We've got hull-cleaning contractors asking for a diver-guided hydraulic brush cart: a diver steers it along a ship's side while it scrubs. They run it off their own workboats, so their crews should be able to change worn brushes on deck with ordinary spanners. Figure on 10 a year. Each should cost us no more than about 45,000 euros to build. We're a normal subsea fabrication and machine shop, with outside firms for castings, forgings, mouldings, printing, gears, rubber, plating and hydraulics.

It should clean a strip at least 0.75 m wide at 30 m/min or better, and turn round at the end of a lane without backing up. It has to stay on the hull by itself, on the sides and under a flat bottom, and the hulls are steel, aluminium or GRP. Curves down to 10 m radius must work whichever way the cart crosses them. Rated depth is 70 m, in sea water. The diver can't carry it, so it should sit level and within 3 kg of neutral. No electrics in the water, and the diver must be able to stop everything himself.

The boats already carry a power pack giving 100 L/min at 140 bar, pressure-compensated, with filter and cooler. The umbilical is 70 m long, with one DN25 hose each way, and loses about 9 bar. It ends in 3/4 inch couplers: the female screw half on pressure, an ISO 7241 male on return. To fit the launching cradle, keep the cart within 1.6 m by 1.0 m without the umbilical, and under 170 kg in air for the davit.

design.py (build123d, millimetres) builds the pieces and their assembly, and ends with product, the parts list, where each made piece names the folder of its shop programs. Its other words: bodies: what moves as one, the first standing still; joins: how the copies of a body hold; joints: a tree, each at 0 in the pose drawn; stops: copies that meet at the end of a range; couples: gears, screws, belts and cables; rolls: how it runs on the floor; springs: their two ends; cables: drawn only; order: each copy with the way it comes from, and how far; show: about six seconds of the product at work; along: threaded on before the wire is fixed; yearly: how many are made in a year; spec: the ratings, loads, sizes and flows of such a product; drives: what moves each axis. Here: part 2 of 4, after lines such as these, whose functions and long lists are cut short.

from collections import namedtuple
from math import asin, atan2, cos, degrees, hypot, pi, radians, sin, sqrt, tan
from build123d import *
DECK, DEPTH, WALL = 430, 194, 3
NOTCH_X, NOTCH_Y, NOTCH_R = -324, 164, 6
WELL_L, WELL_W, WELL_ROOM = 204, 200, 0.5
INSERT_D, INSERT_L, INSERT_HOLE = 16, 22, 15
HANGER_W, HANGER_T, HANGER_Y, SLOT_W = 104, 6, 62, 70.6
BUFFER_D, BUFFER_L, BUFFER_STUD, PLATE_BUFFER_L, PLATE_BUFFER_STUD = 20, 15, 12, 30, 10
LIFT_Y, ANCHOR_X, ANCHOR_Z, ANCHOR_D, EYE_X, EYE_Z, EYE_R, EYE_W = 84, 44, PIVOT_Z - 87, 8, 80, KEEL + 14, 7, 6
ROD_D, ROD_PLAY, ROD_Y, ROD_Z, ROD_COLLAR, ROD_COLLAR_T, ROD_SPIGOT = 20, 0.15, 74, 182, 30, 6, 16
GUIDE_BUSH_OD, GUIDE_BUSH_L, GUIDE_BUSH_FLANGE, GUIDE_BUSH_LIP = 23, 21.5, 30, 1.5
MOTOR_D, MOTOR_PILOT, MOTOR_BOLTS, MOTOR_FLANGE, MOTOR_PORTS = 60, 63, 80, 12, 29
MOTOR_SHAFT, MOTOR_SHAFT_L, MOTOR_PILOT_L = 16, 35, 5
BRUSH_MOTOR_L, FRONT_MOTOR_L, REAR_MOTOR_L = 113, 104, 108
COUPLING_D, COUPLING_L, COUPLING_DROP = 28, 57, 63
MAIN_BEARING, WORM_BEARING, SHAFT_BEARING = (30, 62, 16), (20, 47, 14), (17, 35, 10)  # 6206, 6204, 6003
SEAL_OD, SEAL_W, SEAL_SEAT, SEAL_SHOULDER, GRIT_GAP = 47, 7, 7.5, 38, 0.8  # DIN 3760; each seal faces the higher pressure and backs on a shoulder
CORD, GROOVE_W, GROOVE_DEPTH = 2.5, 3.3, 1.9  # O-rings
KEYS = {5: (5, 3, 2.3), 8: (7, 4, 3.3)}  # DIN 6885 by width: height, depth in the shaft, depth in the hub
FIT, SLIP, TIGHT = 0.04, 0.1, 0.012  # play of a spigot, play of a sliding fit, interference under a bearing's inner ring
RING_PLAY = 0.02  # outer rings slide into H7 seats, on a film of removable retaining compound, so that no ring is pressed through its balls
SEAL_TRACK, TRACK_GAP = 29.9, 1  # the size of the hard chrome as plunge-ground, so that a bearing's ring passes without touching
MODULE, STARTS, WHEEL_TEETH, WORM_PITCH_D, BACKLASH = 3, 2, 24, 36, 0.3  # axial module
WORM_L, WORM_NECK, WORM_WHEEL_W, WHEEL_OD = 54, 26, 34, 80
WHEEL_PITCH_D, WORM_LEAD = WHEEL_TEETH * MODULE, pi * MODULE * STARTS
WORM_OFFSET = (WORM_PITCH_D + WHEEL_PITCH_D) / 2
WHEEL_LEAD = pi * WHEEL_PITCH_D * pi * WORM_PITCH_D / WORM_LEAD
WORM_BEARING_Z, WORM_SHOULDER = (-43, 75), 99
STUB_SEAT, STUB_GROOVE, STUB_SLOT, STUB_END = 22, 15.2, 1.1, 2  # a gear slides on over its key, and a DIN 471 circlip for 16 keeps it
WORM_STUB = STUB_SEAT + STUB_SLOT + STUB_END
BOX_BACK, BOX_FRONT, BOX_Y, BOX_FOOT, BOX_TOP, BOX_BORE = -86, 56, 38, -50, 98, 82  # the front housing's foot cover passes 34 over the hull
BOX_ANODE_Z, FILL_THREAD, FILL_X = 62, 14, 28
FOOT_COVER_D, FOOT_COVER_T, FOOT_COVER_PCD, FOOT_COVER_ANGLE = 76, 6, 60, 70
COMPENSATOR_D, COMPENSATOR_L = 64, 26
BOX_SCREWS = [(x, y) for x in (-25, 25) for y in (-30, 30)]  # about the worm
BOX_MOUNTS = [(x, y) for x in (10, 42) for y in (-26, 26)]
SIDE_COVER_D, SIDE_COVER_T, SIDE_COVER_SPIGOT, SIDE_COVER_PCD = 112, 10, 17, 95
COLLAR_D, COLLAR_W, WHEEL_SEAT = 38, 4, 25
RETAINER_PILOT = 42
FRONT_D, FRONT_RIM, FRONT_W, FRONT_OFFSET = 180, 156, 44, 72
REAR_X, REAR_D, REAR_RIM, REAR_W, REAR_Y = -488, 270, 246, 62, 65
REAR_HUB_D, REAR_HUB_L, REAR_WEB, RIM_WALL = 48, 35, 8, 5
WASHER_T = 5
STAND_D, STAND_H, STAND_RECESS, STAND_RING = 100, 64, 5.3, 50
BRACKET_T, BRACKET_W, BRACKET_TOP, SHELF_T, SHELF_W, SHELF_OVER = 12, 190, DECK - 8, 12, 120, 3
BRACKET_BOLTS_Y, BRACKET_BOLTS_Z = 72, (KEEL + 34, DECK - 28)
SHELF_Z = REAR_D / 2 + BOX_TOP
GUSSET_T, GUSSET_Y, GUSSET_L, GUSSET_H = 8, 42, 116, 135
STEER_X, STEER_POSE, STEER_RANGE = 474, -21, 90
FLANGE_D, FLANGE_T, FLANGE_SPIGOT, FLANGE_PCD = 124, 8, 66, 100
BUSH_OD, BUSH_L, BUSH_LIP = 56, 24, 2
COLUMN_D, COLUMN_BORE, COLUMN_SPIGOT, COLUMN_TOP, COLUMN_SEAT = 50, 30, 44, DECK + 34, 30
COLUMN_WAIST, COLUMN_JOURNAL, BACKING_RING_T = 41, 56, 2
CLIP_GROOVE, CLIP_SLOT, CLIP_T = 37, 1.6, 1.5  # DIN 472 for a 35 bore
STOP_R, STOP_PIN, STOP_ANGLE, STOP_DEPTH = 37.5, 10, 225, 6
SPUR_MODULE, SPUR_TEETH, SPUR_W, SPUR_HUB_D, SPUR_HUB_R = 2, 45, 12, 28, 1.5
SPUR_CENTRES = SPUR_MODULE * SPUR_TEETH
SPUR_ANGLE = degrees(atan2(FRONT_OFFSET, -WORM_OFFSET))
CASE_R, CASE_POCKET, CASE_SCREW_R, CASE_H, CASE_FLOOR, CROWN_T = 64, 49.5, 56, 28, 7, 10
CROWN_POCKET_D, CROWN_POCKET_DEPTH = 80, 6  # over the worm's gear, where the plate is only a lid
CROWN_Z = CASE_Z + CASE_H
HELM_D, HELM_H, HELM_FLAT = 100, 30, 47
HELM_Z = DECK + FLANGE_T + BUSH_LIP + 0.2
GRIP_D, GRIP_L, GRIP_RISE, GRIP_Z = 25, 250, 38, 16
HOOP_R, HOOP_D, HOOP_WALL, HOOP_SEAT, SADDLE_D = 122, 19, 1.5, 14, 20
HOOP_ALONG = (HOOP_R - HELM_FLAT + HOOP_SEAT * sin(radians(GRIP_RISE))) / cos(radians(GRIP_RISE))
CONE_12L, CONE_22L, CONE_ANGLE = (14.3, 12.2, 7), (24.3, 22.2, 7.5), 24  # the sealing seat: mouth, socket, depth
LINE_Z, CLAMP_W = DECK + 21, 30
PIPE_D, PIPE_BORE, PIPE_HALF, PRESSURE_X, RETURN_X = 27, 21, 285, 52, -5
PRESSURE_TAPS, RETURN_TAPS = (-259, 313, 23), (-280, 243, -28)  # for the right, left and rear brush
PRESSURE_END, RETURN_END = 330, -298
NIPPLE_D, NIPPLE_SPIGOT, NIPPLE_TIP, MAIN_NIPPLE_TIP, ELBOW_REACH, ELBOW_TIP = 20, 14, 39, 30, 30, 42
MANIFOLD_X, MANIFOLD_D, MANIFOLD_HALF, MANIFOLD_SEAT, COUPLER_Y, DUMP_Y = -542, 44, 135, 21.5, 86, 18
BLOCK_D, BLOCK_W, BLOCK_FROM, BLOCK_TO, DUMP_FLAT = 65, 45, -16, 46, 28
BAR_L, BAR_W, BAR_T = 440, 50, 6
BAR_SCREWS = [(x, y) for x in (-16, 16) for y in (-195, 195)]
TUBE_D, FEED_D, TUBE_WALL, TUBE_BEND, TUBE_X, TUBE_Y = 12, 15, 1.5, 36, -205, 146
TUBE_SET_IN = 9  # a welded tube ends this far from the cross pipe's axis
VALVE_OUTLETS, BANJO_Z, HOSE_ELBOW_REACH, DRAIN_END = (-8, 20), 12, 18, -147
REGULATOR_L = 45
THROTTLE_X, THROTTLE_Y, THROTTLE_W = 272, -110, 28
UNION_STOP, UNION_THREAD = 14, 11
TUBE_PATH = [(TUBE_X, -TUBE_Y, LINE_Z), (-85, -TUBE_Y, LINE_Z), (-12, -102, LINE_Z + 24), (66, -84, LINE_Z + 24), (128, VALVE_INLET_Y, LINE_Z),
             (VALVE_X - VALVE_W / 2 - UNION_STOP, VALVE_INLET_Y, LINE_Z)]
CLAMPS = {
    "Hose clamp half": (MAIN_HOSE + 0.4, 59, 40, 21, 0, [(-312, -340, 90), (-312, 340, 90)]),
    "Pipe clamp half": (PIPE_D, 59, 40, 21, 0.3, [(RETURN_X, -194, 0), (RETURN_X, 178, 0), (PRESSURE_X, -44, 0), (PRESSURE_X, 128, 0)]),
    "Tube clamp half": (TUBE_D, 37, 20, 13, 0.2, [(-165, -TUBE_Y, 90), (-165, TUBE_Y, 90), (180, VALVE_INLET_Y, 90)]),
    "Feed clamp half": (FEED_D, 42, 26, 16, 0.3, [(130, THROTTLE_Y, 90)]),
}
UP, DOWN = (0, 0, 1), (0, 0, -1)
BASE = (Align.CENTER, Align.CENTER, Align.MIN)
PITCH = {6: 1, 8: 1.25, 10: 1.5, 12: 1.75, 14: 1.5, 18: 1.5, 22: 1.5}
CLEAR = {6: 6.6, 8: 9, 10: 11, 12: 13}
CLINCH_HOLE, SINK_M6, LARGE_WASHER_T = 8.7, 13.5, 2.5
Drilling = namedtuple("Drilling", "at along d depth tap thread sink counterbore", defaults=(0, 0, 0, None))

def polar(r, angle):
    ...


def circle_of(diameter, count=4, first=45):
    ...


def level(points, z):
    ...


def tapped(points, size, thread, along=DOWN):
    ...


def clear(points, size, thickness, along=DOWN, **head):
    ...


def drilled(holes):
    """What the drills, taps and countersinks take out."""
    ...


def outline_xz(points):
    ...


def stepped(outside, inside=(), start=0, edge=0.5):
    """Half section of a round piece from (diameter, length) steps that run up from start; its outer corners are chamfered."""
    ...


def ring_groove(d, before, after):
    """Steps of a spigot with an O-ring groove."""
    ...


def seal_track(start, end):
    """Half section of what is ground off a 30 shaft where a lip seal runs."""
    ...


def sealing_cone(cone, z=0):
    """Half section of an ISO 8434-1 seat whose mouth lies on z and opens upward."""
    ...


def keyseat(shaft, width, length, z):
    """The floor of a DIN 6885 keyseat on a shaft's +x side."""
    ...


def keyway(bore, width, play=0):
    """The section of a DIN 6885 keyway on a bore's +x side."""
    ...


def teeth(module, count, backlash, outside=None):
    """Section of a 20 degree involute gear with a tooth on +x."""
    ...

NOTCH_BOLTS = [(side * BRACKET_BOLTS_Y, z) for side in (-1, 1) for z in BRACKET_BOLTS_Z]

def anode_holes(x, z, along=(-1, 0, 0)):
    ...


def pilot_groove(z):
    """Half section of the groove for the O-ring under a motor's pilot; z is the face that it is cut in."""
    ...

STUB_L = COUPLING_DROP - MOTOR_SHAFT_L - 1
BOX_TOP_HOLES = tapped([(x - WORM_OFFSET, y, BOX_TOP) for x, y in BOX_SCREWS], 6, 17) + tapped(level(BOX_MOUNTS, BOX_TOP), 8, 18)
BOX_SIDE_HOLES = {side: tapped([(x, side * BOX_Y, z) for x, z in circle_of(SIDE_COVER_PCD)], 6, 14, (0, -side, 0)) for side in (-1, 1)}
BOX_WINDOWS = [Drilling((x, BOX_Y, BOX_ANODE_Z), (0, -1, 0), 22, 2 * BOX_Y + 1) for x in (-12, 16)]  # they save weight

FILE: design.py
BOX_FRONT_HOLES = anode_holes(BOX_FRONT, BOX_ANODE_Z) + tapped([(BOX_FRONT, 0, 0)], FILL_THREAD, 19, (-1, 0, 0))
FOOT_COVER_SCREWS = [polar(FOOT_COVER_PCD / 2, end + side * FOOT_COVER_ANGLE) for end in (0, 180) for side in (-1, 1)]
BOX_FOOT_HOLES = tapped([(x - WORM_OFFSET, y, BOX_FOOT) for x, y in FOOT_COVER_SCREWS], 6, 16, UP) + tapped([(FILL_X, 0, BOX_FOOT)], FILL_THREAD, 22, UP)
WORM_BORE, LEAD_IN = WORM_BEARING[1] + RING_PLAY, 1


def make_worm_housing():  # the worm's bore goes through, so that its lower bearing goes on and comes off from below
    with BuildPart() as housing:
        with Locations((BOX_BACK, 0, BOX_FOOT)):
            Box(BOX_FRONT - BOX_BACK, 2 * BOX_Y, BOX_TOP - BOX_FOOT, align=(Align.MIN, Align.CENTER, Align.MIN))
        Cylinder(BOX_BORE / 2, 2 * BOX_Y, rotation=(90, 0, 0), mode=Mode.SUBTRACT)
        with Locations((-WORM_OFFSET, 0, BOX_FOOT)):
            Cylinder(WORM_BORE / 2, BOX_TOP - BOX_FOOT, align=BASE, mode=Mode.SUBTRACT)
        rims = housing.edges().filter_by(GeomType.CIRCLE)
        chamfer([e for e in rims if abs(e.arc_center.Y) > BOX_Y - 0.1 or not BOX_FOOT + 0.1 < e.arc_center.Z < BOX_TOP - 0.1], LEAD_IN)
        add(drilled(BOX_TOP_HOLES + BOX_SIDE_HOLES[-1] + BOX_SIDE_HOLES[1] + BOX_FRONT_HOLES + BOX_FOOT_HOLES + BOX_WINDOWS), mode=Mode.SUBTRACT)
    return housing.part


FOOT_SPIGOT, FOOT_LAND, FOOT_RELIEF, FOOT_FLATS = WORM_BEARING_Z[0] - BOX_FOOT, 2, (38, 1), -2 * (BOX_BACK + WORM_OFFSET)
FOOT_COVER_HOLES = clear(level(FOOT_COVER_SCREWS, FOOT_COVER_T), 6, FOOT_COVER_T, sink=SINK_M6)


def foot_cover_section():
    return stepped([*ring_groove(WORM_BEARING[1], FOOT_SPIGOT - FOOT_LAND - GROOVE_W, FOOT_LAND), (FOOT_COVER_D, FOOT_COVER_T)], start=-FOOT_SPIGOT, edge=0.4)


def make_foot_cover():  # takes the worm's downward thrust from the lower bearing's outer ring
    with BuildPart() as cover:
        revolve(foot_cover_section(), Axis.Z)
        revolve(stepped([FOOT_RELIEF], start=-FOOT_SPIGOT, edge=0), Axis.Z, mode=Mode.SUBTRACT)
        Box(FOOT_FLATS, FOOT_COVER_D + 2, 2 * FOOT_SPIGOT, mode=Mode.INTERSECT)
        add(drilled(FOOT_COVER_HOLES), mode=Mode.SUBTRACT)
    return cover.part


SIDE_COVER_HOLES = clear(level(circle_of(SIDE_COVER_PCD), SIDE_COVER_T), 6, SIDE_COVER_T, sink=SINK_M6)


COVER_SEAT, COVER_RELIEF, COVER_WALL = (MAIN_BEARING[1] + RING_PLAY, MAIN_BEARING[2] + 0.2), (54, 1.3), 2


def cover_section(inside=()):
    return stepped([*ring_groove(BOX_BORE, SIDE_COVER_SPIGOT - 5 - GROOVE_W, 5), (SIDE_COVER_D, SIDE_COVER_T)], inside, -SIDE_COVER_SPIGOT)


def axle_cover(section, pocket=()):
    """Its flats lie flush with the housing's foot."""
    with BuildPart() as cover:
        revolve(section, Axis.Z)
        if pocket:
            revolve(stepped(pocket, start=-SIDE_COVER_SPIGOT, edge=0), Axis.Z, mode=Mode.SUBTRACT)
            chamfer(cover.edges().group_by(Axis.Z)[0].sort_by(SortBy.RADIUS)[0], 0.5)
        Box(SIDE_COVER_D, -2 * BOX_FOOT, 2 * SIDE_COVER_SPIGOT, mode=Mode.INTERSECT)
        add(drilled(SIDE_COVER_HOLES), mode=Mode.SUBTRACT)
    return cover.part


def side_cover_section():
    return cover_section([COVER_SEAT, COVER_RELIEF, (SEAL_OD, SEAL_SEAT), (SEAL_TRACK + 2 * GRIT_GAP, COVER_WALL)])


def make_side_cover():  # its seal faces the oil, behind a narrow gap that keeps shell grit off; it goes on over a tapered sleeve
    return axle_cover(side_cover_section())


def make_blind_cover():  # closes the front housing where no axle comes out
    return axle_cover(cover_section(), [COVER_SEAT, COVER_RELIEF])


GEAR_KEY_L = 20
WORM_KEYS = [(MOTOR_SHAFT, 5, GEAR_KEY_L, WORM_SHOULDER + STUB_SEAT / 2)]
STUB_STEPS = [(MOTOR_SHAFT - FIT, STUB_SEAT), (STUB_GROOVE, STUB_SLOT), (MOTOR_SHAFT - FIT, STUB_END)]
WORM_OD, WORM_ROOT = WORM_PITCH_D + 2 * MODULE, WORM_PITCH_D - 2.5 * MODULE
WORM_ROOT_W = WORM_LEAD / STARTS / 2 + BACKLASH - 2.5 * MODULE * tan(radians(20))


def worm_blank():
    """It is screwed into mesh from above; the lower bearing is then pressed on by its inner ring, against a dolly on the stub."""
    (low, high), (journal, _, width) = WORM_BEARING_Z, WORM_BEARING
    crest = (WORM_L - WORM_OD + WORM_NECK) / 2  # the thread runs out on 45 degree cones
    with BuildPart() as blank:
        revolve(stepped([(journal + TIGHT, width), (WORM_NECK, high - low - width), (journal + TIGHT, WORM_SHOULDER - high), *STUB_STEPS], start=low), Axis.Z)
        revolve(outline_xz([(WORM_NECK / 2, -WORM_L / 2), (WORM_OD / 2, -crest), (WORM_OD / 2, crest), (WORM_NECK / 2, WORM_L / 2)]), Axis.Z)
    return blank.part


def make_worm():  # two starts, right hand; a gear maker's set with its wheel, good for 140 N m at 400 MPa on the flanks
    root, mouth = WORM_ROOT / 2, WORM_OD / 2 + 0.5
    flank = (mouth - root) * tan(radians(20))
    gap = outline_xz([(root, -WORM_ROOT_W / 2), (mouth, -WORM_ROOT_W / 2 - flank), (mouth, WORM_ROOT_W / 2 + flank), (root, WORM_ROOT_W / 2)])
    with BuildPart(mode=Mode.PRIVATE) as turn:
        sweep(gap, Edge.make_helix(WORM_LEAD, WORM_LEAD, WORM_PITCH_D / 2), is_frenet=True)
    with BuildPart() as worm:
        add(worm_blank())
        for k in range(-2 * STARTS - 1, 2 * STARTS):
            with Locations((0, 0, k * WORM_LEAD / STARTS)):
                add(turn.part, mode=Mode.SUBTRACT)
        extrude(keyseat(*WORM_KEYS[0]), 5, mode=Mode.SUBTRACT)
    return worm.part


def make_worm_wheel():
    twist = 360 * WORM_WHEEL_W / WHEEL_LEAD
    section = Pos(0, 0, -WORM_WHEEL_W / 2) * Rot(0, 0, -twist / 2) * teeth(MODULE, WHEEL_TEETH, BACKLASH, WHEEL_OD).face()
    with BuildPart() as wheel:
        add(Solid.extrude_linear_with_rotation(section, (0, 0, 0), (0, 0, WORM_WHEEL_W), twist))
        Torus(WORM_OFFSET, WORM_PITCH_D / 2 - MODULE, mode=Mode.SUBTRACT)
        Cylinder(MAIN_BEARING[0] / 2, WORM_WHEEL_W, mode=Mode.SUBTRACT)
        extrude(keyway(MAIN_BEARING[0], 8), WORM_WHEEL_W, both=True, mode=Mode.SUBTRACT)
    return wheel.part


def make_axle_spacer():
    with BuildPart() as spacer:
        revolve(stepped([(COLLAR_D, COLLAR_W)], [(MAIN_BEARING[0] + 0.1, COLLAR_W)]), Axis.Z)
    return spacer.part


def make_bearing_retainer():  # holds the worm's upper bearing down and centres what is screwed on above it
    height = BOX_TOP - WORM_BEARING_Z[1] - WORM_BEARING[2] - 0.2
    with BuildPart() as retainer:
        revolve(stepped([(WORM_BORE - FIT, height), (RETAINER_PILOT - FIT, 5)], [(37, height + 5)], -height), Axis.Z)
    return retainer.part


FRONT_SHOULDER, FRONT_END, REAR_END = FRONT_OFFSET - FRONT_W / 2, FRONT_OFFSET + FRONT_W / 2 - 1, REAR_Y + REAR_HUB_L - 1
COLLAR_END = WORM_WHEEL_W / 2 + COLLAR_W
JOURNAL_END = COLLAR_END + MAIN_BEARING[2] + TRACK_GAP
FRONT_AXLE_KEYS = [(MAIN_BEARING[0], 8, 32, 0), (WHEEL_SEAT, 8, 32, -FRONT_OFFSET)]
REAR_AXLE_KEYS = [(MAIN_BEARING[0], 8, 32, 0), *[(WHEEL_SEAT, 8, 32, side * (REAR_Y + REAR_END) / 2) for side in (-1, 1)]]
FRONT_AXLE_HOLES = tapped([(0, 0, -FRONT_END)], 10, 22, UP)
REAR_AXLE_HOLES = tapped([(0, 0, -REAR_END)], 10, 22, UP) + tapped([(0, 0, REAR_END)], 10, 22)


def front_axle_section(grinding_stock=0):
    journal = MAIN_BEARING[0] + TIGHT + grinding_stock
    return stepped([(WHEEL_SEAT - FIT, FRONT_END - FRONT_SHOULDER), (journal, FRONT_SHOULDER + WORM_WHEEL_W / 2), (COLLAR_D, COLLAR_W),
                    (journal, MAIN_BEARING[2])], start=-FRONT_END)


def rear_axle_section(grinding_stock=0):
    journal, seat = MAIN_BEARING[0] + TIGHT + grinding_stock, (WHEEL_SEAT - FIT, REAR_END - REAR_Y)
    return stepped([seat, (journal, REAR_Y + WORM_WHEEL_W / 2), (COLLAR_D, COLLAR_W), (journal, REAR_Y - COLLAR_END), seat], start=-REAR_END)


def make_front_axle():
    with BuildPart() as axle:
        revolve(front_axle_section(), Axis.Z)
        revolve(seal_track(-FRONT_SHOULDER, -JOURNAL_END), Axis.Z, mode=Mode.SUBTRACT)
        for key in FRONT_AXLE_KEYS:
            extrude(keyseat(*key), 5, mode=Mode.SUBTRACT)
        add(drilled(FRONT_AXLE_HOLES), mode=Mode.SUBTRACT)
    return axle.part


def make_rear_axle():
    with BuildPart() as axle:
        revolve(rear_axle_section(), Axis.Z)
        revolve([seal_track(-REAR_Y, -JOURNAL_END), seal_track(JOURNAL_END, REAR_Y)], Axis.Z, mode=Mode.SUBTRACT)
        for key in REAR_AXLE_KEYS:
            extrude(keyseat(*key), 5, mode=Mode.SUBTRACT)
        add(drilled(REAR_AXLE_HOLES), mode=Mode.SUBTRACT)
    return axle.part


FRONT_WINDOW_D, FRONT_WINDOWS = 45, circle_of(100, 6, 30)
REAR_WINDOW_D, REAR_WINDOWS = 66, circle_of(156, 6, 30)


def make_front_rim():
    with BuildPart() as rim:
        revolve(stepped([(FRONT_RIM, FRONT_W)], [(WHEEL_SEAT, FRONT_W)]), Axis.Z)
        extrude(keyway(WHEEL_SEAT, 8), FRONT_W, mode=Mode.SUBTRACT)
        with Locations(*FRONT_WINDOWS):
            Cylinder(FRONT_WINDOW_D / 2, FRONT_W, align=BASE, mode=Mode.SUBTRACT)
    return rim.part


RIM_POCKET = REAR_RIM - 2 * RIM_WALL


def rear_rim_section():
    return stepped([(REAR_RIM, REAR_W)], [(WHEEL_SEAT, REAR_HUB_L), (RIM_POCKET, REAR_W - REAR_HUB_L)])


def make_rear_rim():
    with BuildPart() as rim:
        revolve(rear_rim_section(), Axis.Z)
        revolve(stepped([(RIM_POCKET, REAR_HUB_L)], [(REAR_HUB_D, REAR_HUB_L)], REAR_WEB, 0), Axis.Z, mode=Mode.SUBTRACT)
        extrude(keyway(WHEEL_SEAT, 8), REAR_HUB_L, mode=Mode.SUBTRACT)
        with Locations(*REAR_WINDOWS):
            Cylinder(REAR_WINDOW_D / 2, REAR_WEB, align=BASE, mode=Mode.SUBTRACT)
    return rim.part


def tyre(d, rim, width):
    with BuildPart() as tread:
        revolve(stepped([(d, width)], [(rim + 0.1, width)], edge=0), Axis.Z)
        chamfer(tread.edges().filter_by(GeomType.CIRCLE).sort_by(SortBy.RADIUS)[-2:], 3)
    return tread.part


def make_front_tyre():
    return tyre(FRONT_D, FRONT_RIM, FRONT_W)


def make_rear_tyre():
    return tyre(REAR_D, REAR_RIM, REAR_W)


def make_wheel_washer():
    with BuildPart() as washer:
        with BuildSketch():
            Circle(21)
            Circle(CLEAR[10] / 2, mode=Mode.SUBTRACT)
        extrude(amount=WASHER_T)
    return washer.part


STAND_SINK = 8
STAND_HOLES = clear(level(BOX_SCREWS, STAND_H), 6, STAND_H, counterbore=(11, STAND_SINK)) + tapped(level(circle_of(MOTOR_BOLTS, 2, 0), STAND_H), 8, 16)


def stand_section():
    return stepped([(STAND_D, STAND_H)], [(RETAINER_PILOT, STAND_H - STAND_RECESS), (MOTOR_PILOT, STAND_RECESS)])


def make_motor_stand():  # an O-ring under the motor's pilot closes the gear room
    with BuildPart() as stand:
        revolve(stand_section(), Axis.Z)
        revolve(pilot_groove(STAND_H - STAND_RECESS), Axis.Z, mode=Mode.SUBTRACT)
        add(drilled(STAND_HOLES), mode=Mode.SUBTRACT)
    return stand.part

# ---- Stern bracket, bolted to the bridge
def make_bracket_plate():
    foot = SHELF_Z + SHELF_T
    with BuildPart() as plate:
        with BuildSketch() as outline:
            Rectangle(BRACKET_W, BRACKET_TOP - foot, align=(Align.CENTER, Align.MIN))
            fillet(outline.vertices(), 8)
            with Locations(*[(y, z - foot) for y, z in NOTCH_BOLTS]):
                Circle(CLEAR[10] / 2, mode=Mode.SUBTRACT)
        extrude(amount=BRACKET_T)
    return plate.part


def make_bracket_shelf():  # its origin lies over the axle
    with BuildPart() as shelf:
        with BuildSketch():
            with Locations((-SHELF_OVER, 0)):
                Rectangle(NOTCH_X - 1 - REAR_X + SHELF_OVER, SHELF_W, align=(Align.MIN, Align.CENTER))
            with Locations(*BOX_MOUNTS):
                Circle(CLEAR[8] / 2, mode=Mode.SUBTRACT)
        extrude(amount=SHELF_T)
    return shelf.part


def make_bracket_gusset():
    with BuildPart() as gusset:
        with BuildSketch():
            Polygon((0, 10), (0, GUSSET_H), (-10, GUSSET_H), (-GUSSET_L, 10), (-GUSSET_L, 0), (-10, 0), align=None)
        extrude(amount=GUSSET_T)
    return gusset.part


BACKING_T, BACKING_EDGE, BACKING_PITCH = 15, 14, BRACKET_BOLTS_Z[1] - BRACKET_BOLTS_Z[0]
BACKING_HOLES = tapped(level(circle_of(BACKING_PITCH, 2, 90), BACKING_T), 10, BACKING_T + 3)


def make_backing_bar():  # welded behind the notch wall, so that the bracket comes off with the body shut
    """Its +x edge is welded to the bridge rib, which takes the bracket's pull."""
    with BuildPart() as bar:
        with BuildSketch():
            with Locations((-BACKING_EDGE, 0)):
                RectangleRounded(WELL_W / 2 - BRACKET_BOLTS_Y + BACKING_EDGE, BACKING_PITCH + 2 * BACKING_EDGE, 6, align=(Align.MIN, Align.CENTER))
        extrude(amount=BACKING_T)
        add(drilled(BACKING_HOLES), mode=Mode.SUBTRACT)
    return bar.part


# ---- Steering: the motor on the helm drives down the column; a spur pair sets the worm drive beside the wheel
FLANGE_HOLES = clear(level(circle_of(FLANGE_PCD, 4, 0), FLANGE_T), 6, FLANGE_T, sink=SINK_M6)
STOP_GROOVE = STOP_PIN + 1
STOP_ARC = 2 * (STEER_RANGE - degrees((STOP_GROOVE - STOP_PIN) / 2 / STOP_R))


def stop_groove(z=0):
    with BuildSketch(Plane.XY.offset(z), mode=Mode.PRIVATE) as groove:
        SlotArc(Edge.make_circle(STOP_R, start_angle=90 - STOP_ARC / 2, end_angle=90 + STOP_ARC / 2), STOP_GROOVE)
    return groove.sketch


def make_column_flange():
    with BuildPart() as flange:
        revolve(stepped([(FLANGE_SPIGOT, BUSH_L - FLANGE_T), (FLANGE_D, FLANGE_T)], [(BUSH_OD, BUSH_L)], FLANGE_T - BUSH_L), Axis.Z)
        extrude(stop_groove(FLANGE_T), -STOP_DEPTH, mode=Mode.SUBTRACT)
        add(drilled(FLANGE_HOLES), mode=Mode.SUBTRACT)
    return flange.part


def make_column_bush():
    with BuildPart() as bush:
        revolve(stepped([(BUSH_OD + 0.08, BUSH_L), (64, BUSH_LIP)], [(COLUMN_D + 0.2, BUSH_L + BUSH_LIP)], -BUSH_L), Axis.Z)
    return bush.part


COLUMN_L, WELD_CHAMFER = COLUMN_TOP - CROWN_Z, 2.5
CLIP_TOP = COLUMN_SEAT - SHAFT_BEARING[2]
COLUMN_SHOULDER = COLUMN_SEAT + BACKING_RING_T + SEAL_W
COLUMN_WEEP = Drilling((-COLUMN_D / 2, 0, COLUMN_SHOULDER + 6), (1, 0, 0), 5, 13)
COLUMN_KEYS = [(COLUMN_D, 8, 20, COLUMN_L - 12)]


def make_column():  # from below: a relief beside the weld, circlip, bearing, backing ring and seal; above the seal it runs wet
    seat, relief = SHAFT_BEARING[1] + RING_PLAY, 14
    outside = [(COLUMN_SPIGOT - FIT, CROWN_T), (COLUMN_D - SLIP, COLUMN_JOURNAL - CROWN_T), (COLUMN_WAIST, COLUMN_L - 2 * COLUMN_JOURNAL),
               (COLUMN_D - SLIP, COLUMN_JOURNAL)]
    inside = [(seat + 0.6, relief), (seat, CLIP_TOP - CLIP_SLOT - relief), (CLIP_GROOVE, CLIP_SLOT), (seat, COLUMN_SHOULDER - CLIP_TOP),
              (COLUMN_BORE, COLUMN_L - COLUMN_SHOULDER)]
    with BuildPart() as column:
        revolve(stepped(outside, inside), Axis.Z)
        foot = COLUMN_SPIGOT / 2
        revolve(outline_xz([(foot - WELD_CHAMFER, 0), (foot, 0), (foot, WELD_CHAMFER)]), Axis.Z,
                mode=Mode.SUBTRACT)  # welded into the crown from below, dressed flush
        extrude(keyseat(*COLUMN_KEYS[0]), 5, mode=Mode.SUBTRACT)
        add(drilled([COLUMN_WEEP]), mode=Mode.SUBTRACT)
    return column.part


def make_backing_ring():  # lies between the bearing's outer ring and the case of the column's seal
    with BuildPart() as ring:
        with BuildSketch():
            Circle((SHAFT_BEARING[1] - 0.3) / 2)
            Circle(12.5, mode=Mode.SUBTRACT)
        extrude(amount=BACKING_RING_T)
    return ring.part


CASE_SCREWS = [polar(CASE_SCREW_R, a) for a in (90, 150, 210, 270)] + [(SPUR_CENTRES + x, y) for x, y in (polar(CASE_SCREW_R, a) for a in (-90, -30, 30, 90))]
CASE_FLOOR_SCREWS = [(SPUR_CENTRES + u, v) for u, v in (polar(hypot(x, y), degrees(atan2(y, x)) - SPUR_ANGLE) for x, y in BOX_SCREWS)]
CASE_HOLES = tapped(level(CASE_SCREWS, CASE_H), 6, 17) + clear(level(CASE_FLOOR_SCREWS, CASE_FLOOR), 6, CASE_FLOOR, sink=SINK_M6)
CROWN_HOLES = clear(level(CASE_SCREWS, CROWN_T), 6, CROWN_T, sink=SINK_M6)


def case_outline(r, z=0):
    with BuildSketch(Plane.XY.offset(z), mode=Mode.PRIVATE) as outline:
        with Locations((SPUR_CENTRES / 2, 0)):
            SlotCenterToCenter(SPUR_CENTRES, 2 * r)
    return outline.sketch


def make_gear_case():
    with BuildPart() as case:
        extrude(case_outline(CASE_R), CASE_H)
        extrude(case_outline(CASE_POCKET, CASE_FLOOR), CASE_H, mode=Mode.SUBTRACT)
        with Locations((SPUR_CENTRES, 0)):
            Cylinder(RETAINER_PILOT / 2, CASE_FLOOR, align=BASE, mode=Mode.SUBTRACT)
        add(drilled(CASE_HOLES), mode=Mode.SUBTRACT)
    return case.part


def make_crown_plate():
    with BuildPart() as crown:
        extrude(case_outline(CASE_R), CROWN_T)
        Cylinder(COLUMN_SPIGOT / 2, CROWN_T, align=BASE, mode=Mode.SUBTRACT)
        with Locations((SPUR_CENTRES, 0)):
            Cylinder(CROWN_POCKET_D / 2, CROWN_POCKET_DEPTH, align=BASE, mode=Mode.SUBTRACT)
        add(drilled(CROWN_HOLES), mode=Mode.SUBTRACT)
    return crown.part


SPUR_BACKLASH = 0.2
SPUR_HOLES = [Drilling(p, UP, 20, SPUR_W + 1) for p in level(circle_of(54, 6, 30), 0)]


def make_spur_gear():  # a slip fit, its hub against the shaft's shoulder; 16 N m at the peak puts 40 MPa on the teeth's roots
    with BuildPart() as gear:
        extrude(teeth(SPUR_MODULE, SPUR_TEETH, SPUR_BACKLASH), SPUR_W)
        Cylinder(SPUR_HUB_D / 2, STUB_SEAT, align=BASE)
        fillet(gear.edges().group_by(Axis.Z)[-3].filter_by(GeomType.CIRCLE).sort_by(SortBy.RADIUS)[0], SPUR_HUB_R)
        Cylinder(MOTOR_SHAFT / 2, STUB_SEAT, align=BASE, mode=Mode.SUBTRACT)
        extrude(keyway(MOTOR_SHAFT, 5), STUB_SEAT, mode=Mode.SUBTRACT)
        add(drilled(SPUR_HOLES), mode=Mode.SUBTRACT)
    return gear.part


SPUR_FOOT = FRONT_D / 2 + WORM_SHOULDER + STUB_SEAT - SPUR_W  # the underside of both gears' teeth
SPUR_Z = SPUR_FOOT - STUB_SLOT - STUB_END
DRIVE_SHOULDER = HELM_Z + HELM_H - COUPLING_DROP
DRIVE_SHAFT_KEYS = [(MOTOR_SHAFT, 5, GEAR_KEY_L, WORM_STUB - STUB_SEAT / 2), (MOTOR_SHAFT, 5, 25, DRIVE_SHOULDER + STUB_L / 2 - SPUR_Z)]


DRIVE_SHAFT_D, DRIVE_CONE_D, DRIVE_CONE_L, DRIVE_JOURNAL_END = 22, 19, 5, CROWN_Z + COLUMN_SEAT - SPUR_Z


def drive_shaft_section(grinding_stock=0):
    """It goes in from below, and the 17 degree cone at its upper shoulder opens the seal's lip."""
    shoulder, r = DRIVE_SHOULDER - SPUR_Z, DRIVE_SHAFT_D / 2
    shaft = stepped([*STUB_STEPS[::-1], (SHAFT_BEARING[0] + TIGHT + grinding_stock, DRIVE_JOURNAL_END - WORM_STUB),
                     (DRIVE_SHAFT_D, shoulder - DRIVE_JOURNAL_END), (MOTOR_SHAFT - FIT, STUB_L)])
    return (shaft - outline_xz([(r, shoulder - DRIVE_CONE_L), (r, shoulder), (DRIVE_CONE_D / 2, shoulder)])).face()


def make_drive_shaft():
    with BuildPart() as shaft:
        revolve(drive_shaft_section(), Axis.Z)
        for key in DRIVE_SHAFT_KEYS:
            extrude(keyseat(*key), 5, mode=Mode.SUBTRACT)
    return shaft.part


SET_SCREW_ANGLES, SET_SCREW_Z, STOP_PIN_L, STOP_PIN_IN = (35, 145), 12, 24, 17
HELM_HOLES = tapped(level(circle_of(MOTOR_BOLTS, 2, 0), HELM_H), 8, 16)
HELM_SET_HOLES = [h for a in SET_SCREW_ANGLES for h in tapped([(*polar(HELM_D / 2, a), SET_SCREW_Z)], 8, 28, (*polar(-1, a), 0))]
HELM_GREASE_HOLES = [Drilling((*polar(40, 255), HELM_H), DOWN, 5, HELM_H + 1, 6, 22)]  # a screw closes it; the stop groove is flushed and greased through it
HELM_PIN_HOLE = Drilling((*polar(STOP_R, STOP_ANGLE), 0), UP, STOP_PIN - 0.02, STOP_PIN_IN + 1)


def make_helm_hub():
    with BuildPart() as hub:
        revolve(stepped([(HELM_D, HELM_H)], [(COLUMN_D, HELM_H - 6), (MOTOR_PILOT, 6)]), Axis.Z)
        Box(HELM_D, 2 * HELM_FLAT, HELM_H, align=BASE, mode=Mode.INTERSECT)
        extrude(keyway(COLUMN_D, 8), HELM_H, mode=Mode.SUBTRACT)
        add(drilled([*HELM_HOLES, *HELM_GREASE_HOLES, *HELM_SET_HOLES, HELM_PIN_HOLE]), mode=Mode.SUBTRACT)
    return hub.part


def make_grip():
    """Spoke and handle in one, along x; mitred to the hub's flat, with a saddle for the ring on +z."""
    with BuildPart() as grip:
        with Locations((GRIP_L, 0)):
            Cylinder(GRIP_D / 2, GRIP_L + GRIP_D, rotation=(0, -90, 0), align=BASE)
        split(bisect_by=Plane((0, 0, 0), z_dir=(cos(radians(GRIP_RISE)), 0, -sin(radians(GRIP_RISE)))))
        with Locations((HOOP_ALONG, 0, HOOP_SEAT + (SADDLE_D - HOOP_D) / 2)):
            Cylinder(SADDLE_D / 2, 2 * GRIP_D, rotation=(90, 0, 0), mode=Mode.SUBTRACT)
    return grip.part


def make_ring_half():
    # The steering ring is two bent halves, butt-welded over the grips and polished
    with BuildPart() as half:
        with BuildSketch(Plane.XZ):
            with Locations((HOOP_R, 0)):
                Circle(HOOP_D / 2)
                Circle(HOOP_D / 2 - HOOP_WALL, mode=Mode.SUBTRACT)
        revolve(axis=Axis.Z, revolution_arc=180)
    return half.part


def make_grip_gusset():
    with BuildPart() as gusset:
        with BuildSketch():
            Polygon((48, 0), (48, -5), (92, -40), (102, -40), (102, 0), align=None)
        extrude(amount=3)
    return gusset.part


# ---- Oil lines
def pipe_holes(taps, side_y, side_d, side):
    """Holes in a cross pipe that lies along y: three from above, and one toward +x or -x."""
    return [Drilling((0, y, PIPE_D / 2), DOWN, NIPPLE_SPIGOT, 8) for y in taps] + [Drilling((side * PIPE_D / 2, side_y, 0), (-side, 0, 0), side_d, 8)]


PRESSURE_HOLES, RETURN_HOLES = pipe_holes(PRESSURE_TAPS, THROTTLE_Y, FEED_D + 0.1, 1), pipe_holes(RETURN_TAPS, TUBE_Y, NIPPLE_SPIGOT, -1)


def cross_pipe(start, end, holes):
    with BuildPart() as pipe:
        with BuildSketch(Plane.XZ.offset(-end)):
            Circle(PIPE_D / 2)
            Circle(PIPE_BORE / 2, mode=Mode.SUBTRACT)
        extrude(amount=end - start)
        add(drilled(holes), mode=Mode.SUBTRACT)
    return pipe.part


def make_pressure_pipe():
    return cross_pipe(-PIPE_HALF, PRESSURE_END, PRESSURE_HOLES)


def make_return_pipe():
    return cross_pipe(RETURN_END, PIPE_HALF, RETURN_HOLES)


def make_pipe_cap():
    with BuildPart() as cap:
        revolve(stepped([(PIPE_BORE - 0.3, 4), (PIPE_D, 5)], start=-4, edge=0.7), Axis.Z)
    return cap.part


NIPPLE_THREAD, MAIN_THREAD = 12, 16


def make_branch_nipple():
    """12L weld nipple, M18 x 1.5 with a 24 degree cone; its origin is the cross pipe's axis."""
    spigot, relief = PIPE_D / 2 - TUBE_SET_IN, 3
    with BuildPart() as nipple:
        revolve(stepped([(NIPPLE_SPIGOT - 0.2, spigot), (NIPPLE_D, NIPPLE_TIP - PIPE_D / 2 - relief - NIPPLE_THREAD), (15.6, relief), (18, NIPPLE_THREAD)],
                        [(9, NIPPLE_TIP - TUBE_SET_IN)], TUBE_SET_IN, 0.3), Axis.Z)
        revolve(sealing_cone(CONE_12L, NIPPLE_TIP), Axis.Z, mode=Mode.SUBTRACT)
    return nipple.part


def make_main_nipple():
    """22L weld nipple, M30 x 2 with a 24 degree cone."""
    spigot, relief = 5, 4
    with BuildPart() as nipple:
        revolve(stepped([(PIPE_BORE - 0.3, spigot), (30, MAIN_NIPPLE_TIP - relief - MAIN_THREAD), (27, relief), (30, MAIN_THREAD)],
                        [(16, MAIN_NIPPLE_TIP + spigot)], -spigot, 0.3), Axis.Z)
        revolve(sealing_cone(CONE_22L, MAIN_NIPPLE_TIP), Axis.Z, mode=Mode.SUBTRACT)
    return nipple.part


# The stop valve's cavity, by depths under the flat: thread, a gallery all round for the pressure, an H7 land for the O-ring, and the return beneath
DUMP_THREAD, DUMP_THREAD_L, GALLERY_D, GALLERY_TOP, GALLERY_FLOOR, LAND_D, LAND_MOUTH, DUMP_DEPTH = 22, 13.5, 27, 14, 27, 19, 20, 45.5
DUMP_WAY, DUMP_WAY_START, RETURN_WAY_DEPTH, CHAMBER_L = 12, 4, 38.5, (99, 63)
DUMP_BORE, GALLERY_DEPTH = DUMP_THREAD - PITCH[DUMP_THREAD], (GALLERY_TOP + GALLERY_FLOOR) / 2
MANIFOLD_BORES = [Drilling((0, side * MANIFOLD_HALF, 0), (0, -side, 0), PIPE_BORE, length) for side, length in zip((-1, 1), CHAMBER_L)]
MANIFOLD_PORTS = [Drilling((-MANIFOLD_D / 2, side * COUPLER_Y, 0), (1, 0, 0), PIPE_BORE, MANIFOLD_D / 2) for side in (-1, 1)]


def dump_way(side, d, depth):
    """Drilled aslant through a chamber's mouth, to meet the cavity where it is d across."""
    mouth, wall = Vector(0, side * MANIFOLD_HALF, side * DUMP_WAY_START), Vector(0, DUMP_Y + side * d / 2, DUMP_FLAT - depth)
    return Drilling(tuple(mouth), tuple((wall - mouth).normalized()), DUMP_WAY, round((wall - mouth).length + 3))


DUMP_WAYS = [dump_way(-1, GALLERY_D, GALLERY_DEPTH), dump_way(1, LAND_D, RETURN_WAY_DEPTH)]
DUMP_HOLE = Drilling((0, DUMP_Y, DUMP_FLAT), DOWN, DUMP_BORE, GALLERY_TOP + 1, DUMP_THREAD, DUMP_THREAD_L)


def manifold_section():
    return stepped([(MANIFOLD_D, MANIFOLD_HALF + BLOCK_FROM), (BLOCK_D, BLOCK_TO - BLOCK_FROM), (MANIFOLD_D, MANIFOLD_HALF - BLOCK_TO)], start=-MANIFOLD_HALF)


def make_manifold():
    """Two chambers along y, pressure on the right and return on the left; the stop valve sits in the block between them."""
    lead_in = (LAND_MOUTH - LAND_D) / 2 / tan(radians(30))
    cavity = outline_xz([(0, -GALLERY_TOP), (GALLERY_D / 2, -GALLERY_TOP), (GALLERY_D / 2, -GALLERY_FLOOR), (LAND_MOUTH / 2, -GALLERY_FLOOR),
                         (LAND_D / 2, -GALLERY_FLOOR - lead_in), (LAND_D / 2, -DUMP_DEPTH), (0, -DUMP_DEPTH)])
    with BuildPart() as manifold:
        revolve(Rot(-90, 0, 0) * manifold_section(), Axis.Y)
        with Locations((0, 0, -MANIFOLD_SEAT)):
            Box(BLOCK_W, 3 * MANIFOLD_HALF, MANIFOLD_SEAT + DUMP_FLAT, align=BASE, mode=Mode.INTERSECT)
        add(drilled([*MANIFOLD_BORES, *MANIFOLD_PORTS, *DUMP_WAYS, DUMP_HOLE]), mode=Mode.SUBTRACT)
        revolve(Pos(DUMP_HOLE.at) * cavity, Axis(DUMP_HOLE.at, UP), mode=Mode.SUBTRACT)
    return manifold.part


def make_manifold_bar():
    with BuildPart() as bar:
        with BuildSketch():
            RectangleRounded(BAR_W, BAR_L, 5)
            with Locations(*BAR_SCREWS):
                Circle(CLEAR[6] / 2, mode=Mode.SUBTRACT)
        extrude(amount=BAR_T)
    return bar.part


FEED_L, DRAIN_L = THROTTLE_X - THROTTLE_W / 2 - UNION_STOP - PRESSURE_X - TUBE_SET_IN, DRAIN_END - TUBE_X


def straight_tube(d, length):
    with BuildPart() as tube:
        revolve(stepped([(d, length)], [(d - 2 * TUBE_WALL, length)], edge=0), Axis.Z)
    return tube.part


def make_feed_tube():
    return straight_tube(FEED_D, FEED_L)


def make_drain_tube():
    return straight_tube(TUBE_D, DRAIN_L)


def make_link_tube():
    """From the stern hose over both cross pipes to the travel valve."""
    with BuildPart() as tube:
        with BuildLine():
            FilletPolyline(*TUBE_PATH, radius=TUBE_BEND)
        with BuildSketch(Plane(TUBE_PATH[0], z_dir=(1, 0, 0))):
            Circle(TUBE_D / 2)
            Circle(TUBE_D / 2 - TUBE_WALL, mode=Mode.SUBTRACT)
        sweep()
    return tube.part


def packer_holes(name):
    _, _, pitch, height, *_ = CLAMPS[name]
    return clear(level(circle_of(pitch, 2, 0), LINE_Z - DECK - height), 6, LINE_Z - DECK - height)


def clamp_packer(name):
    """Lifts a small clamp to the height of the cross pipes."""
    _, length, _, height, *_ = CLAMPS[name]
    with BuildPart() as packer:
        with BuildSketch():
            RectangleRounded(length, CLAMP_W, 4)
        extrude(amount=LINE_Z - DECK - height)
        add(drilled(packer_holes(name)), mode=Mode.SUBTRACT)
    return packer.part


def make_tube_clamp_packer():
    return clamp_packer("Tube clamp half")


def make_feed_clamp_packer():
    return clamp_packer("Feed clamp half")


# ---- Bought units: standard parts have their catalogue sizes, valves and couplers their outer form and threads
def hexagon(flats, z):
    with BuildSketch(Plane.XY.offset(z), mode=Mode.PRIVATE) as section:
        RegularPolygon(flats / 2, 6, major_radius=False)
    return section.sketch


G38, G38_PITCH, PORT_DEPTH = 16.66, 1.337, 12
FERRULE_D, FERRULE_END, MAIN_FERRULE_END, BANJO_END, BANJO_H = 25, 42, 62, 54, 18.5
CUFF, CUFF_L = 3, 12


def motor_case(length):
    """The mounting face is z = 0; the bolts lie along x, the two G 3/8 end ports along y."""
    with BuildPart() as case:
        revolve(stepped([(MOTOR_PILOT - FIT, MOTOR_PILOT_L), (MOTOR_D, length - 34), (MOTOR_D - 2, 1), (MOTOR_D, 14), (MOTOR_D - 2, 1), (MOTOR_D, 18)],
                        [(MOTOR_SHAFT, 19), (28, 6), (0, length - 20)], -MOTOR_PILOT_L, 1), Axis.Z)
        with BuildSketch():
            Polygon((-MOTOR_BOLTS / 2 - 5.5, -6.5), (-17.5, -MOTOR_D / 2 + 3), (17.5, -MOTOR_D / 2 + 3), (MOTOR_BOLTS / 2 + 5.5, -6.5),
                    (MOTOR_BOLTS / 2 + 5.5, 6.5), (17.5, MOTOR_D / 2 - 3), (-17.5, MOTOR_D / 2 - 3), (-MOTOR_BOLTS / 2 - 5.5, 6.5), align=None)
            Circle(MOTOR_PILOT / 2 + 1)
            Circle(MOTOR_SHAFT / 2, mode=Mode.SUBTRACT)
            with GridLocations(MOTOR_BOLTS, 0, 2, 1):
                Circle(8.5)
                Circle(CLEAR[8] / 2, mode=Mode.SUBTRACT)
        extrude(amount=MOTOR_FLANGE)
        with Locations(*level(circle_of(MOTOR_PORTS, 2, 90), length)):
            Cylinder(G38 / 2, 2 * PORT_DEPTH, mode=Mode.SUBTRACT)
    return case.part


def make_brush_motor():
    return motor_case(BRUSH_MOTOR_L)


def make_front_motor():
    return motor_case(FRONT_MOTOR_L)


def make_rear_motor():
    return motor_case(REAR_MOTOR_L)


def motor_shaft():
    with BuildPart() as shaft:
        revolve(stepped([(MOTOR_SHAFT - FIT, MOTOR_SHAFT_L + 14), (28 - FIT, 6)], start=-MOTOR_SHAFT_L, edge=1), Axis.Z)
        extrude(keyseat(MOTOR_SHAFT, 5, 16, 12 - MOTOR_SHAFT_L), KEYS[5][0])
    return shaft.part


def make_brush_motor_shaft():
    return motor_shaft()


def make_front_motor_shaft():
    return motor_shaft()


def make_rear_motor_shaft():
    return motor_shaft()


def bearing_ring(size, outer):
    bore, outside, width = size
    race = bore + 0.32 * (outside - bore)
    with BuildPart() as ring:
        revolve(stepped([(outside if outer else race, width)], [(race + 0.1 if outer else bore, width)]), Axis.Z)
    return ring.part


def make_main_bearing_inner():
    return bearing_ring(MAIN_BEARING, False)


def make_main_bearing_outer():
    return bearing_ring(MAIN_BEARING, True)


def make_worm_bearing_inner():
    return bearing_ring(WORM_BEARING, False)


def make_worm_bearing_outer():
    return bearing_ring(WORM_BEARING, True)


def make_shaft_bearing_inner():
    return bearing_ring(SHAFT_BEARING, False)


def make_shaft_bearing_outer():
    return bearing_ring(SHAFT_BEARING, True)


def lip_seal(shaft, outside):
    """Its back is on z = 0; the sprung lip faces +z: the sea on a spindle, the oil in a gear room."""
    # The rubber case is sold 0.2 over its bore and the lip under its shaft; both stand here as fitted
    r, out = shaft / 2, outside / 2
    with BuildPart() as seal:
        revolve(outline_xz([(r, 0.3), (r + 1.5, 0), (out - 0.5, 0), (out, 0.7), (out, SEAL_W), (out - 2, SEAL_W), (out - 2, 2), (r + 2.5, 2), (r + 2.5, 6.5),
                            (r + 1.5, 6.5), (r, 5), (r + 1.3, 1.8), (r, 0.7)]), Axis.Z)
    return seal.part


def make_lip_seal():
    return lip_seal(MAIN_BEARING[0], SEAL_OD)


def make_column_seal():
    return lip_seal(DRIVE_SHAFT_D, SHAFT_BEARING[1])


def make_bore_circlip():
    outer, width, lug, hole, gap = CLIP_GROOVE / 2, 3.4, 5.4, 2.5, 6.8
    reach = outer - lug + hole
    eyes = [polar(reach, side * degrees(asin((gap / 2 + hole) / reach)) - 90) for side in (-1, 1)]
    with BuildPart() as ring:
        with BuildSketch():
            Circle(outer)
            with Locations((0, -0.2 * width)):
                Circle(outer - 0.8 * width, mode=Mode.SUBTRACT)
            with Locations(*eyes):
                Circle(hole + 0.2)
                Circle(hole / 2, mode=Mode.SUBTRACT)
            Rectangle(gap, 2 * outer, align=(Align.CENTER, Align.MAX), mode=Mode.SUBTRACT)
        extrude(amount=CLIP_T)
    return ring.part


GEAR_CLIP_T = 1


def make_gear_circlip():
    inner, width, lug, lug_w, hole, gap = STUB_GROOVE / 2, 2.2, 3.7, 3.4, 1.7, 3.3
    across = (gap + lug_w) / 2
    with BuildPart() as ring:
        with BuildSketch():
            with Locations((0, 0.2 * width)):
                Circle(inner + 0.8 * width)
            with Locations((0, -0.6 * inner)):
                Rectangle(gap + 2 * lug_w, inner + lug, align=(Align.CENTER, Align.MAX))
            Circle(inner + lug, mode=Mode.INTERSECT)
            Circle(inner, mode=Mode.SUBTRACT)
            Rectangle(gap, inner + 2 * lug, align=(Align.CENTER, Align.MAX), mode=Mode.SUBTRACT)
            with Locations((0, -sqrt((inner + lug - hole) ** 2 - across ** 2))), GridLocations(2 * across, 0, 2, 1):
                Circle(hole / 2, mode=Mode.SUBTRACT)
        extrude(amount=GEAR_CLIP_T)
    return ring.part


def o_ring(bore, cord=CORD):
    with BuildPart() as ring:
        Torus((bore + cord) / 2, cord / 2)
    return ring.part


def make_cartridge_o_ring():
    return o_ring(58)


def make_stand_o_ring():
    return o_ring(STAND_RING)


def make_cover_o_ring():
    return o_ring(78)


def make_foot_o_ring():
    return o_ring(43)


def parallel_key(width, length):
    """Lies as it does in a keyseat: its floor on x = 0, its length along z."""
    with BuildPart() as key:
        with BuildSketch(Plane.YZ):
            SlotOverall(length, width, rotation=90)
        extrude(amount=KEYS[width][0])
    return key.part


def make_wheel_key():
    return parallel_key(8, 32)


def make_helm_key():
    return parallel_key(8, 20)


def make_coupling_key():
    return parallel_key(5, 25)


def make_gear_key():
    return parallel_key(5, GEAR_KEY_L)


def bump_stop(length, stud):
    with BuildPart() as buffer:
        revolve(stepped([(6, stud), (BUFFER_D, length)], start=-stud), Axis.Z)
    return buffer.part


def make_tilt_buffer():  # on the carrier; ends the tilt away from the other row of brushes
    return bump_stop(BUFFER_L, BUFFER_STUD)


def make_plate_buffer():  # ends the tilt toward the other row; it sinks with the brush, and so keeps the discs apart at any float
    return bump_stop(PLATE_BUFFER_L, PLATE_BUFFER_STUD)


def make_guide_bush():
    with BuildPart() as bush:
        revolve(stepped([(GUIDE_BUSH_OD, GUIDE_BUSH_L - GUIDE_BUSH_LIP), (GUIDE_BUSH_FLANGE, GUIDE_BUSH_LIP)], [(ROD_D, GUIDE_BUSH_L)],
                        GUIDE_BUSH_LIP - GUIDE_BUSH_L), Axis.Z)
    return bush.part


def make_spring_anchor():
    reach = LIFT_Y - HANGER_Y - HANGER_T
    with BuildPart() as anchor:
        revolve(stepped([(6, HANGER_T), (ANCHOR_D, reach - 2), (5, 4), (ANCHOR_D, 3)], start=-HANGER_T), Axis.Z)
        extrude(hexagon(10, 0), 2.5)
    return anchor.part


def make_roller_insert():
    with BuildPart() as insert:
        revolve(stepped([(INSERT_D, INSERT_L)], [(12, INSERT_L)], edge=0.3), Axis.Z)
    return insert.part


def make_flow_regulator():
    with BuildPart() as valve:
        extrude(hexagon(22, 0), REGULATOR_L)
        revolve(stepped([(G38, PORT_DEPTH)], start=1 - PORT_DEPTH, edge=0.7), Axis.Z)
        revolve(stepped([(9, REGULATOR_L), (G38, PORT_DEPTH)], start=-PORT_DEPTH, edge=0), Axis.Z, mode=Mode.SUBTRACT)
    return valve.part


def ferrule(d, length):
    """Steps of a crimped ferrule that ends in the rolled cuff of the hose's sleeve."""
    return [(d, length - CUFF_L), (d + CUFF, CUFF_L)]


def make_hose_stud():
    with BuildPart() as end:
        revolve(stepped([(G38, PORT_DEPTH - 1), (15, 12), *ferrule(FERRULE_D, FERRULE_END - 12)], [(9, FERRULE_END + PORT_DEPTH - 1)], 1 - PORT_DEPTH, 0.7), Axis.Z)
        extrude(hexagon(22, 0), 8)
        Cylinder(4.5, 20, mode=Mode.SUBTRACT)
    return end.part


def nut_room(thread, grip, cone):
    """Half section of the room in a swivel nut, round its cone; z = 0 is the nipple's tip, which the nut's shoulder clears by 1."""
    slope, nose, r = tan(radians(CONE_ANGLE / 2)), 4.5, cone[0] / 2 - 0.01
    return outline_xz([(0, -grip), (thread / 2, -grip), (thread / 2, 1), (r + slope, 1), (r - nose * slope, -nose), (0, -nose)])

def swivel_end(thread, flats, grip, cone, outside, length, bore):
    """A crimped hose end with a swivel nut; its origin is the nipple's tip."""
    with BuildPart() as end:
        extrude(hexagon(flats, -grip), grip + 6)
        revolve(stepped([(bore + 6, 12), *ferrule(outside, length - 12)], edge=0.7), Axis.Z)
        revolve(nut_room(thread, grip, cone), Axis.Z, mode=Mode.SUBTRACT)
        Cylinder(bore / 2, 2 * length, mode=Mode.SUBTRACT)
    return end.part


def make_hose_nut():
    return swivel_end(18, 22, 10, CONE_12L, FERRULE_D, FERRULE_END, 9)


def make_main_hose_nut():
    return swivel_end(30, 36, 14, CONE_22L, 36, MAIN_FERRULE_END, 16)


TAIL_BORE = 8


def hose_tail(z):
    """The stem and ferrule of a DN8 hose end that leaves along +x at this height, and their bore."""
    with BuildPart(mode=Mode.PRIVATE) as tail:
        revolve(stepped([(11, 22), *ferrule(22, BANJO_END - 22)], edge=0), Axis.Z)
    with BuildPart(mode=Mode.PRIVATE) as bore:
        Cylinder(TAIL_BORE / 2, BANJO_END, align=BASE)
    return [Plane((0, 0, z), z_dir=(1, 0, 0)).location * shape.part for shape in (tail, bore)]


def make_hose_banjo():
    """The eye, with a sealing ring on each face and a gallery round its bolt."""
    tail, bore = hose_tail(BANJO_Z)
    with BuildPart() as banjo:
        revolve(stepped([(24, BANJO_H)]), Axis.Z)
        add(tail)
        add(bore, mode=Mode.SUBTRACT)
        revolve(stepped([(G38 + SLIP, BANJO_Z - 4.5), (20.5, 9), (G38 + SLIP, BANJO_H - BANJO_Z - 4.5)], edge=0), Axis.Z, mode=Mode.SUBTRACT)
    return banjo.part


def make_banjo_bolt():
    """Its origin is the port's face."""
    with BuildPart() as bolt:
        revolve(stepped([(G38, PORT_DEPTH - 1 + BANJO_H)], [(9, PORT_DEPTH + BANJO_Z + 3.5), (0, BANJO_H - BANJO_Z - 4.5)], 1 - PORT_DEPTH), Axis.Z)
        extrude(hexagon(22, BANJO_H), 5)
        with Locations((0, 0, BANJO_Z)):
            Cylinder(TAIL_BORE / 2, 2 * G38, rotation=(0, 90, 0), mode=Mode.SUBTRACT)
    return bolt.part


def make_hose_elbow():
    """A crimped hose end with a swivel nut, bent toward +x; its origin is the nipple's tip."""
    tail, bore = hose_tail(HOSE_ELBOW_REACH)
    with BuildPart() as end:
        extrude(hexagon(22, -10), 16)
        Cylinder(7.5, HOSE_ELBOW_REACH + 7, align=BASE)
        fillet(end.edges().sort_by(Axis.Z)[-1], 4)
        add(tail)
        add(bore, mode=Mode.SUBTRACT)
        revolve(nut_room(18, 10, CONE_12L), Axis.Z, mode=Mode.SUBTRACT)
        revolve(stepped([(9, HOSE_ELBOW_REACH + 14.5)], start=-10, edge=0), Axis.Z, mode=Mode.SUBTRACT)
    return end.part


def make_main_elbow():
    """Its nut takes a nipple from -z; its male end points along +x."""
    with BuildPart() as elbow:
        extrude(hexagon(36, -14), 22)
        Cylinder(13, ELBOW_REACH, align=BASE)
        with Locations((0, 0, ELBOW_REACH)):
            Sphere(15.5)
        corner = Plane((0, 0, ELBOW_REACH), z_dir=(1, 0, 0))
        with Locations(corner):
            Cylinder(12.5, ELBOW_TIP - MAIN_THREAD, align=BASE)
            with Locations((0, 0, ELBOW_TIP - MAIN_THREAD)):
                Cylinder(15, MAIN_THREAD, align=BASE)
            Cylinder(7.5, ELBOW_TIP, align=BASE, mode=Mode.SUBTRACT)
        revolve(corner.location * sealing_cone(CONE_22L, ELBOW_TIP), Axis(corner.origin, corner.z_dir), mode=Mode.SUBTRACT)
        revolve(nut_room(30, 14, CONE_22L), Axis.Z, mode=Mode.SUBTRACT)
        revolve(stepped([(16, ELBOW_REACH + 22)], start=-14, edge=0), Axis.Z, mode=Mode.SUBTRACT)
    return elbow.part


def make_pressure_coupler():
    with BuildPart() as coupler:
        ribs = [(33, 1.5), (36, 2)] * 6
        revolve(stepped([(30, 47), (38, 37), (34, 4), *ribs, (33, 4)], start=0, edge=0.3), Axis.Z)
        revolve(outline_xz([(0, 33), (15, 33), (19, 47), (19, 48), (0, 48)]), Axis.Z)
        with Locations((0, 0, 57)), GridLocations(0, 42, 1, 2):
            Box(38, 10, 24, align=(Align.CENTER, Align.CENTER, Align.MAX), mode=Mode.SUBTRACT)  # spanner flats
        extrude(hexagon(36, -14), 26)
        revolve(nut_room(30, 14, CONE_22L), Axis.Z, mode=Mode.SUBTRACT)
        revolve(stepped([(16, 114), (24, 13)], start=-14, edge=0), Axis.Z, mode=Mode.SUBTRACT)
    return coupler.part


def make_return_coupler():
    with BuildPart() as coupler:
        ribs = [(44, 4), (40, 2.5)] * 4
        revolve(stepped([(32, 28), (40, 22), (38, 1.5), (40, 36), *ribs, (44, 6)], start=0, edge=0.3), Axis.Z)
        extrude(hexagon(36, -14), 20)
        extrude(hexagon(41, 10), 12)
        extrude(hexagon(38, 26), 14)
        revolve(nut_room(30, 14, CONE_22L), Axis.Z, mode=Mode.SUBTRACT)
        revolve(stepped([(16, 114), (33, 20)], start=-14, edge=0), Axis.Z, mode=Mode.SUBTRACT)
    return coupler.part


def make_fill_plug():
    with BuildPart() as plug:
        revolve(stepped([(FILL_THREAD, 12), (19, 5)], start=-12, edge=0.8), Axis.Z)
        extrude(hexagon(6, -2), 7, mode=Mode.SUBTRACT)
    return plug.part


def make_compensator():
    """A sprung rolling diaphragm between the oil, which enters by the stud, and the sea, which enters by the hexagon."""
    with BuildPart() as can:
        revolve(stepped([(FILL_THREAD, 12), (19, 2), (COMPENSATOR_D - 6, 9), (COMPENSATOR_D, 6), (COMPENSATOR_D - 6, COMPENSATOR_L - 17)], start=-12, edge=0.8), Axis.Z)
        extrude(hexagon(19, COMPENSATOR_L), 6)
        add(drilled([Drilling((0, 0, -12), UP, 6, 16), Drilling((0, 0, COMPENSATOR_L + 6), DOWN, 6, 8)]), mode=Mode.SUBTRACT)
    return can.part


DUMP_SPOOL, DUMP_SPOOL_L, DUMP_PORT, DUMP_HEAD, DUMP_RANGE, DUMP_NOSE, DUMP_NOSE_LAND, DUMP_STUD, KNOB_H = 16, 27.5, 10, 5, 90, 33, 1.5, 11, 9
DUMP_CORD, DUMP_GROOVE_W, DUMP_GROOVE_DEPTH, DUMP_HEAD_RING = 2, 2.7, 1.5, 24
STOP_ARM, STOP_POSE, STOP_SOCKET = 60, -135, 14  # the pull cord draws the arm's end forward


def make_stop_valve():
    """The cartridge's sleeve; z = 0 is the manifold's flat. Its windows lie in the gallery at whatever angle its thread tightens."""
    nose = [(LAND_D - FIT, DUMP_NOSE_LAND), (LAND_D - 2 * DUMP_GROOVE_DEPTH, DUMP_GROOVE_W), (LAND_D - FIT, DUMP_NOSE - DUMP_NOSE_LAND - DUMP_GROOVE_W - DUMP_STUD)]
    seat = DUMP_HEAD_RING + DUMP_CORD
    with BuildPart() as sleeve:
        revolve(stepped([*nose, (DUMP_THREAD, DUMP_STUD - 1), (DUMP_BORE, 1)], start=-DUMP_NOSE, edge=0.3), Axis.Z)
        extrude(hexagon(32, 0), DUMP_HEAD)
        revolve(stepped([(seat + DUMP_GROOVE_W, DUMP_GROOVE_DEPTH)], [(seat - DUMP_GROOVE_W, DUMP_GROOVE_DEPTH)], edge=0), Axis.Z, mode=Mode.SUBTRACT)
        revolve(stepped([(DUMP_WAY, DUMP_NOSE - DUMP_SPOOL_L), (DUMP_SPOOL, DUMP_SPOOL_L + DUMP_HEAD)], start=-DUMP_NOSE, edge=0), Axis.Z, mode=Mode.SUBTRACT)
        with Locations((0, 0, -GALLERY_DEPTH)):
            Cylinder(DUMP_PORT / 2, DUMP_THREAD, rotation=(90, 0, 0), mode=Mode.SUBTRACT)
    return sleeve.part


def make_stop_knob():
    """Hollow spool and knob; a quarter turn brings the spool's holes in line with the windows, and the oil leaves by the nose.
    The arm is clamped on once the sleeve is tight, and the pull cord ends in its socket."""
    hollow = DUMP_SPOOL_L - GALLERY_DEPTH + DUMP_WAY / 2
    with BuildPart() as knob:
        revolve(stepped([(DUMP_SPOOL - FIT, DUMP_SPOOL_L + DUMP_HEAD), (38, KNOB_H)],
                        [(DUMP_WAY, hollow), (0, DUMP_SPOOL_L + DUMP_HEAD + KNOB_H - hollow)], -DUMP_SPOOL_L), Axis.Z)
        for outer, inner in ((30, 23), (17, 8)):
            revolve(stepped([(outer, 2)], [(inner, 2)], DUMP_HEAD + KNOB_H - 2, 0), Axis.Z, mode=Mode.SUBTRACT)
        with Locations((0, 0, DUMP_HEAD)), PolarLocations(22, 8):
            Cylinder(5, KNOB_H, align=BASE, mode=Mode.SUBTRACT)
        with BuildSketch(Plane.XY.offset(DUMP_HEAD)):
            with Locations(polar(STOP_ARM / 2, STOP_POSE)):
                SlotCenterToCenter(STOP_ARM, 14, rotation=STOP_POSE)
        extrude(amount=6)
        with Locations((*polar(STOP_ARM, STOP_POSE), DUMP_HEAD)):
            Cylinder(5, STOP_SOCKET, align=BASE)
        with Locations((0, 0, -GALLERY_DEPTH)):
            Cylinder(DUMP_PORT / 2, DUMP_THREAD, rotation=(0, 90, 0), mode=Mode.SUBTRACT)
    return knob.part
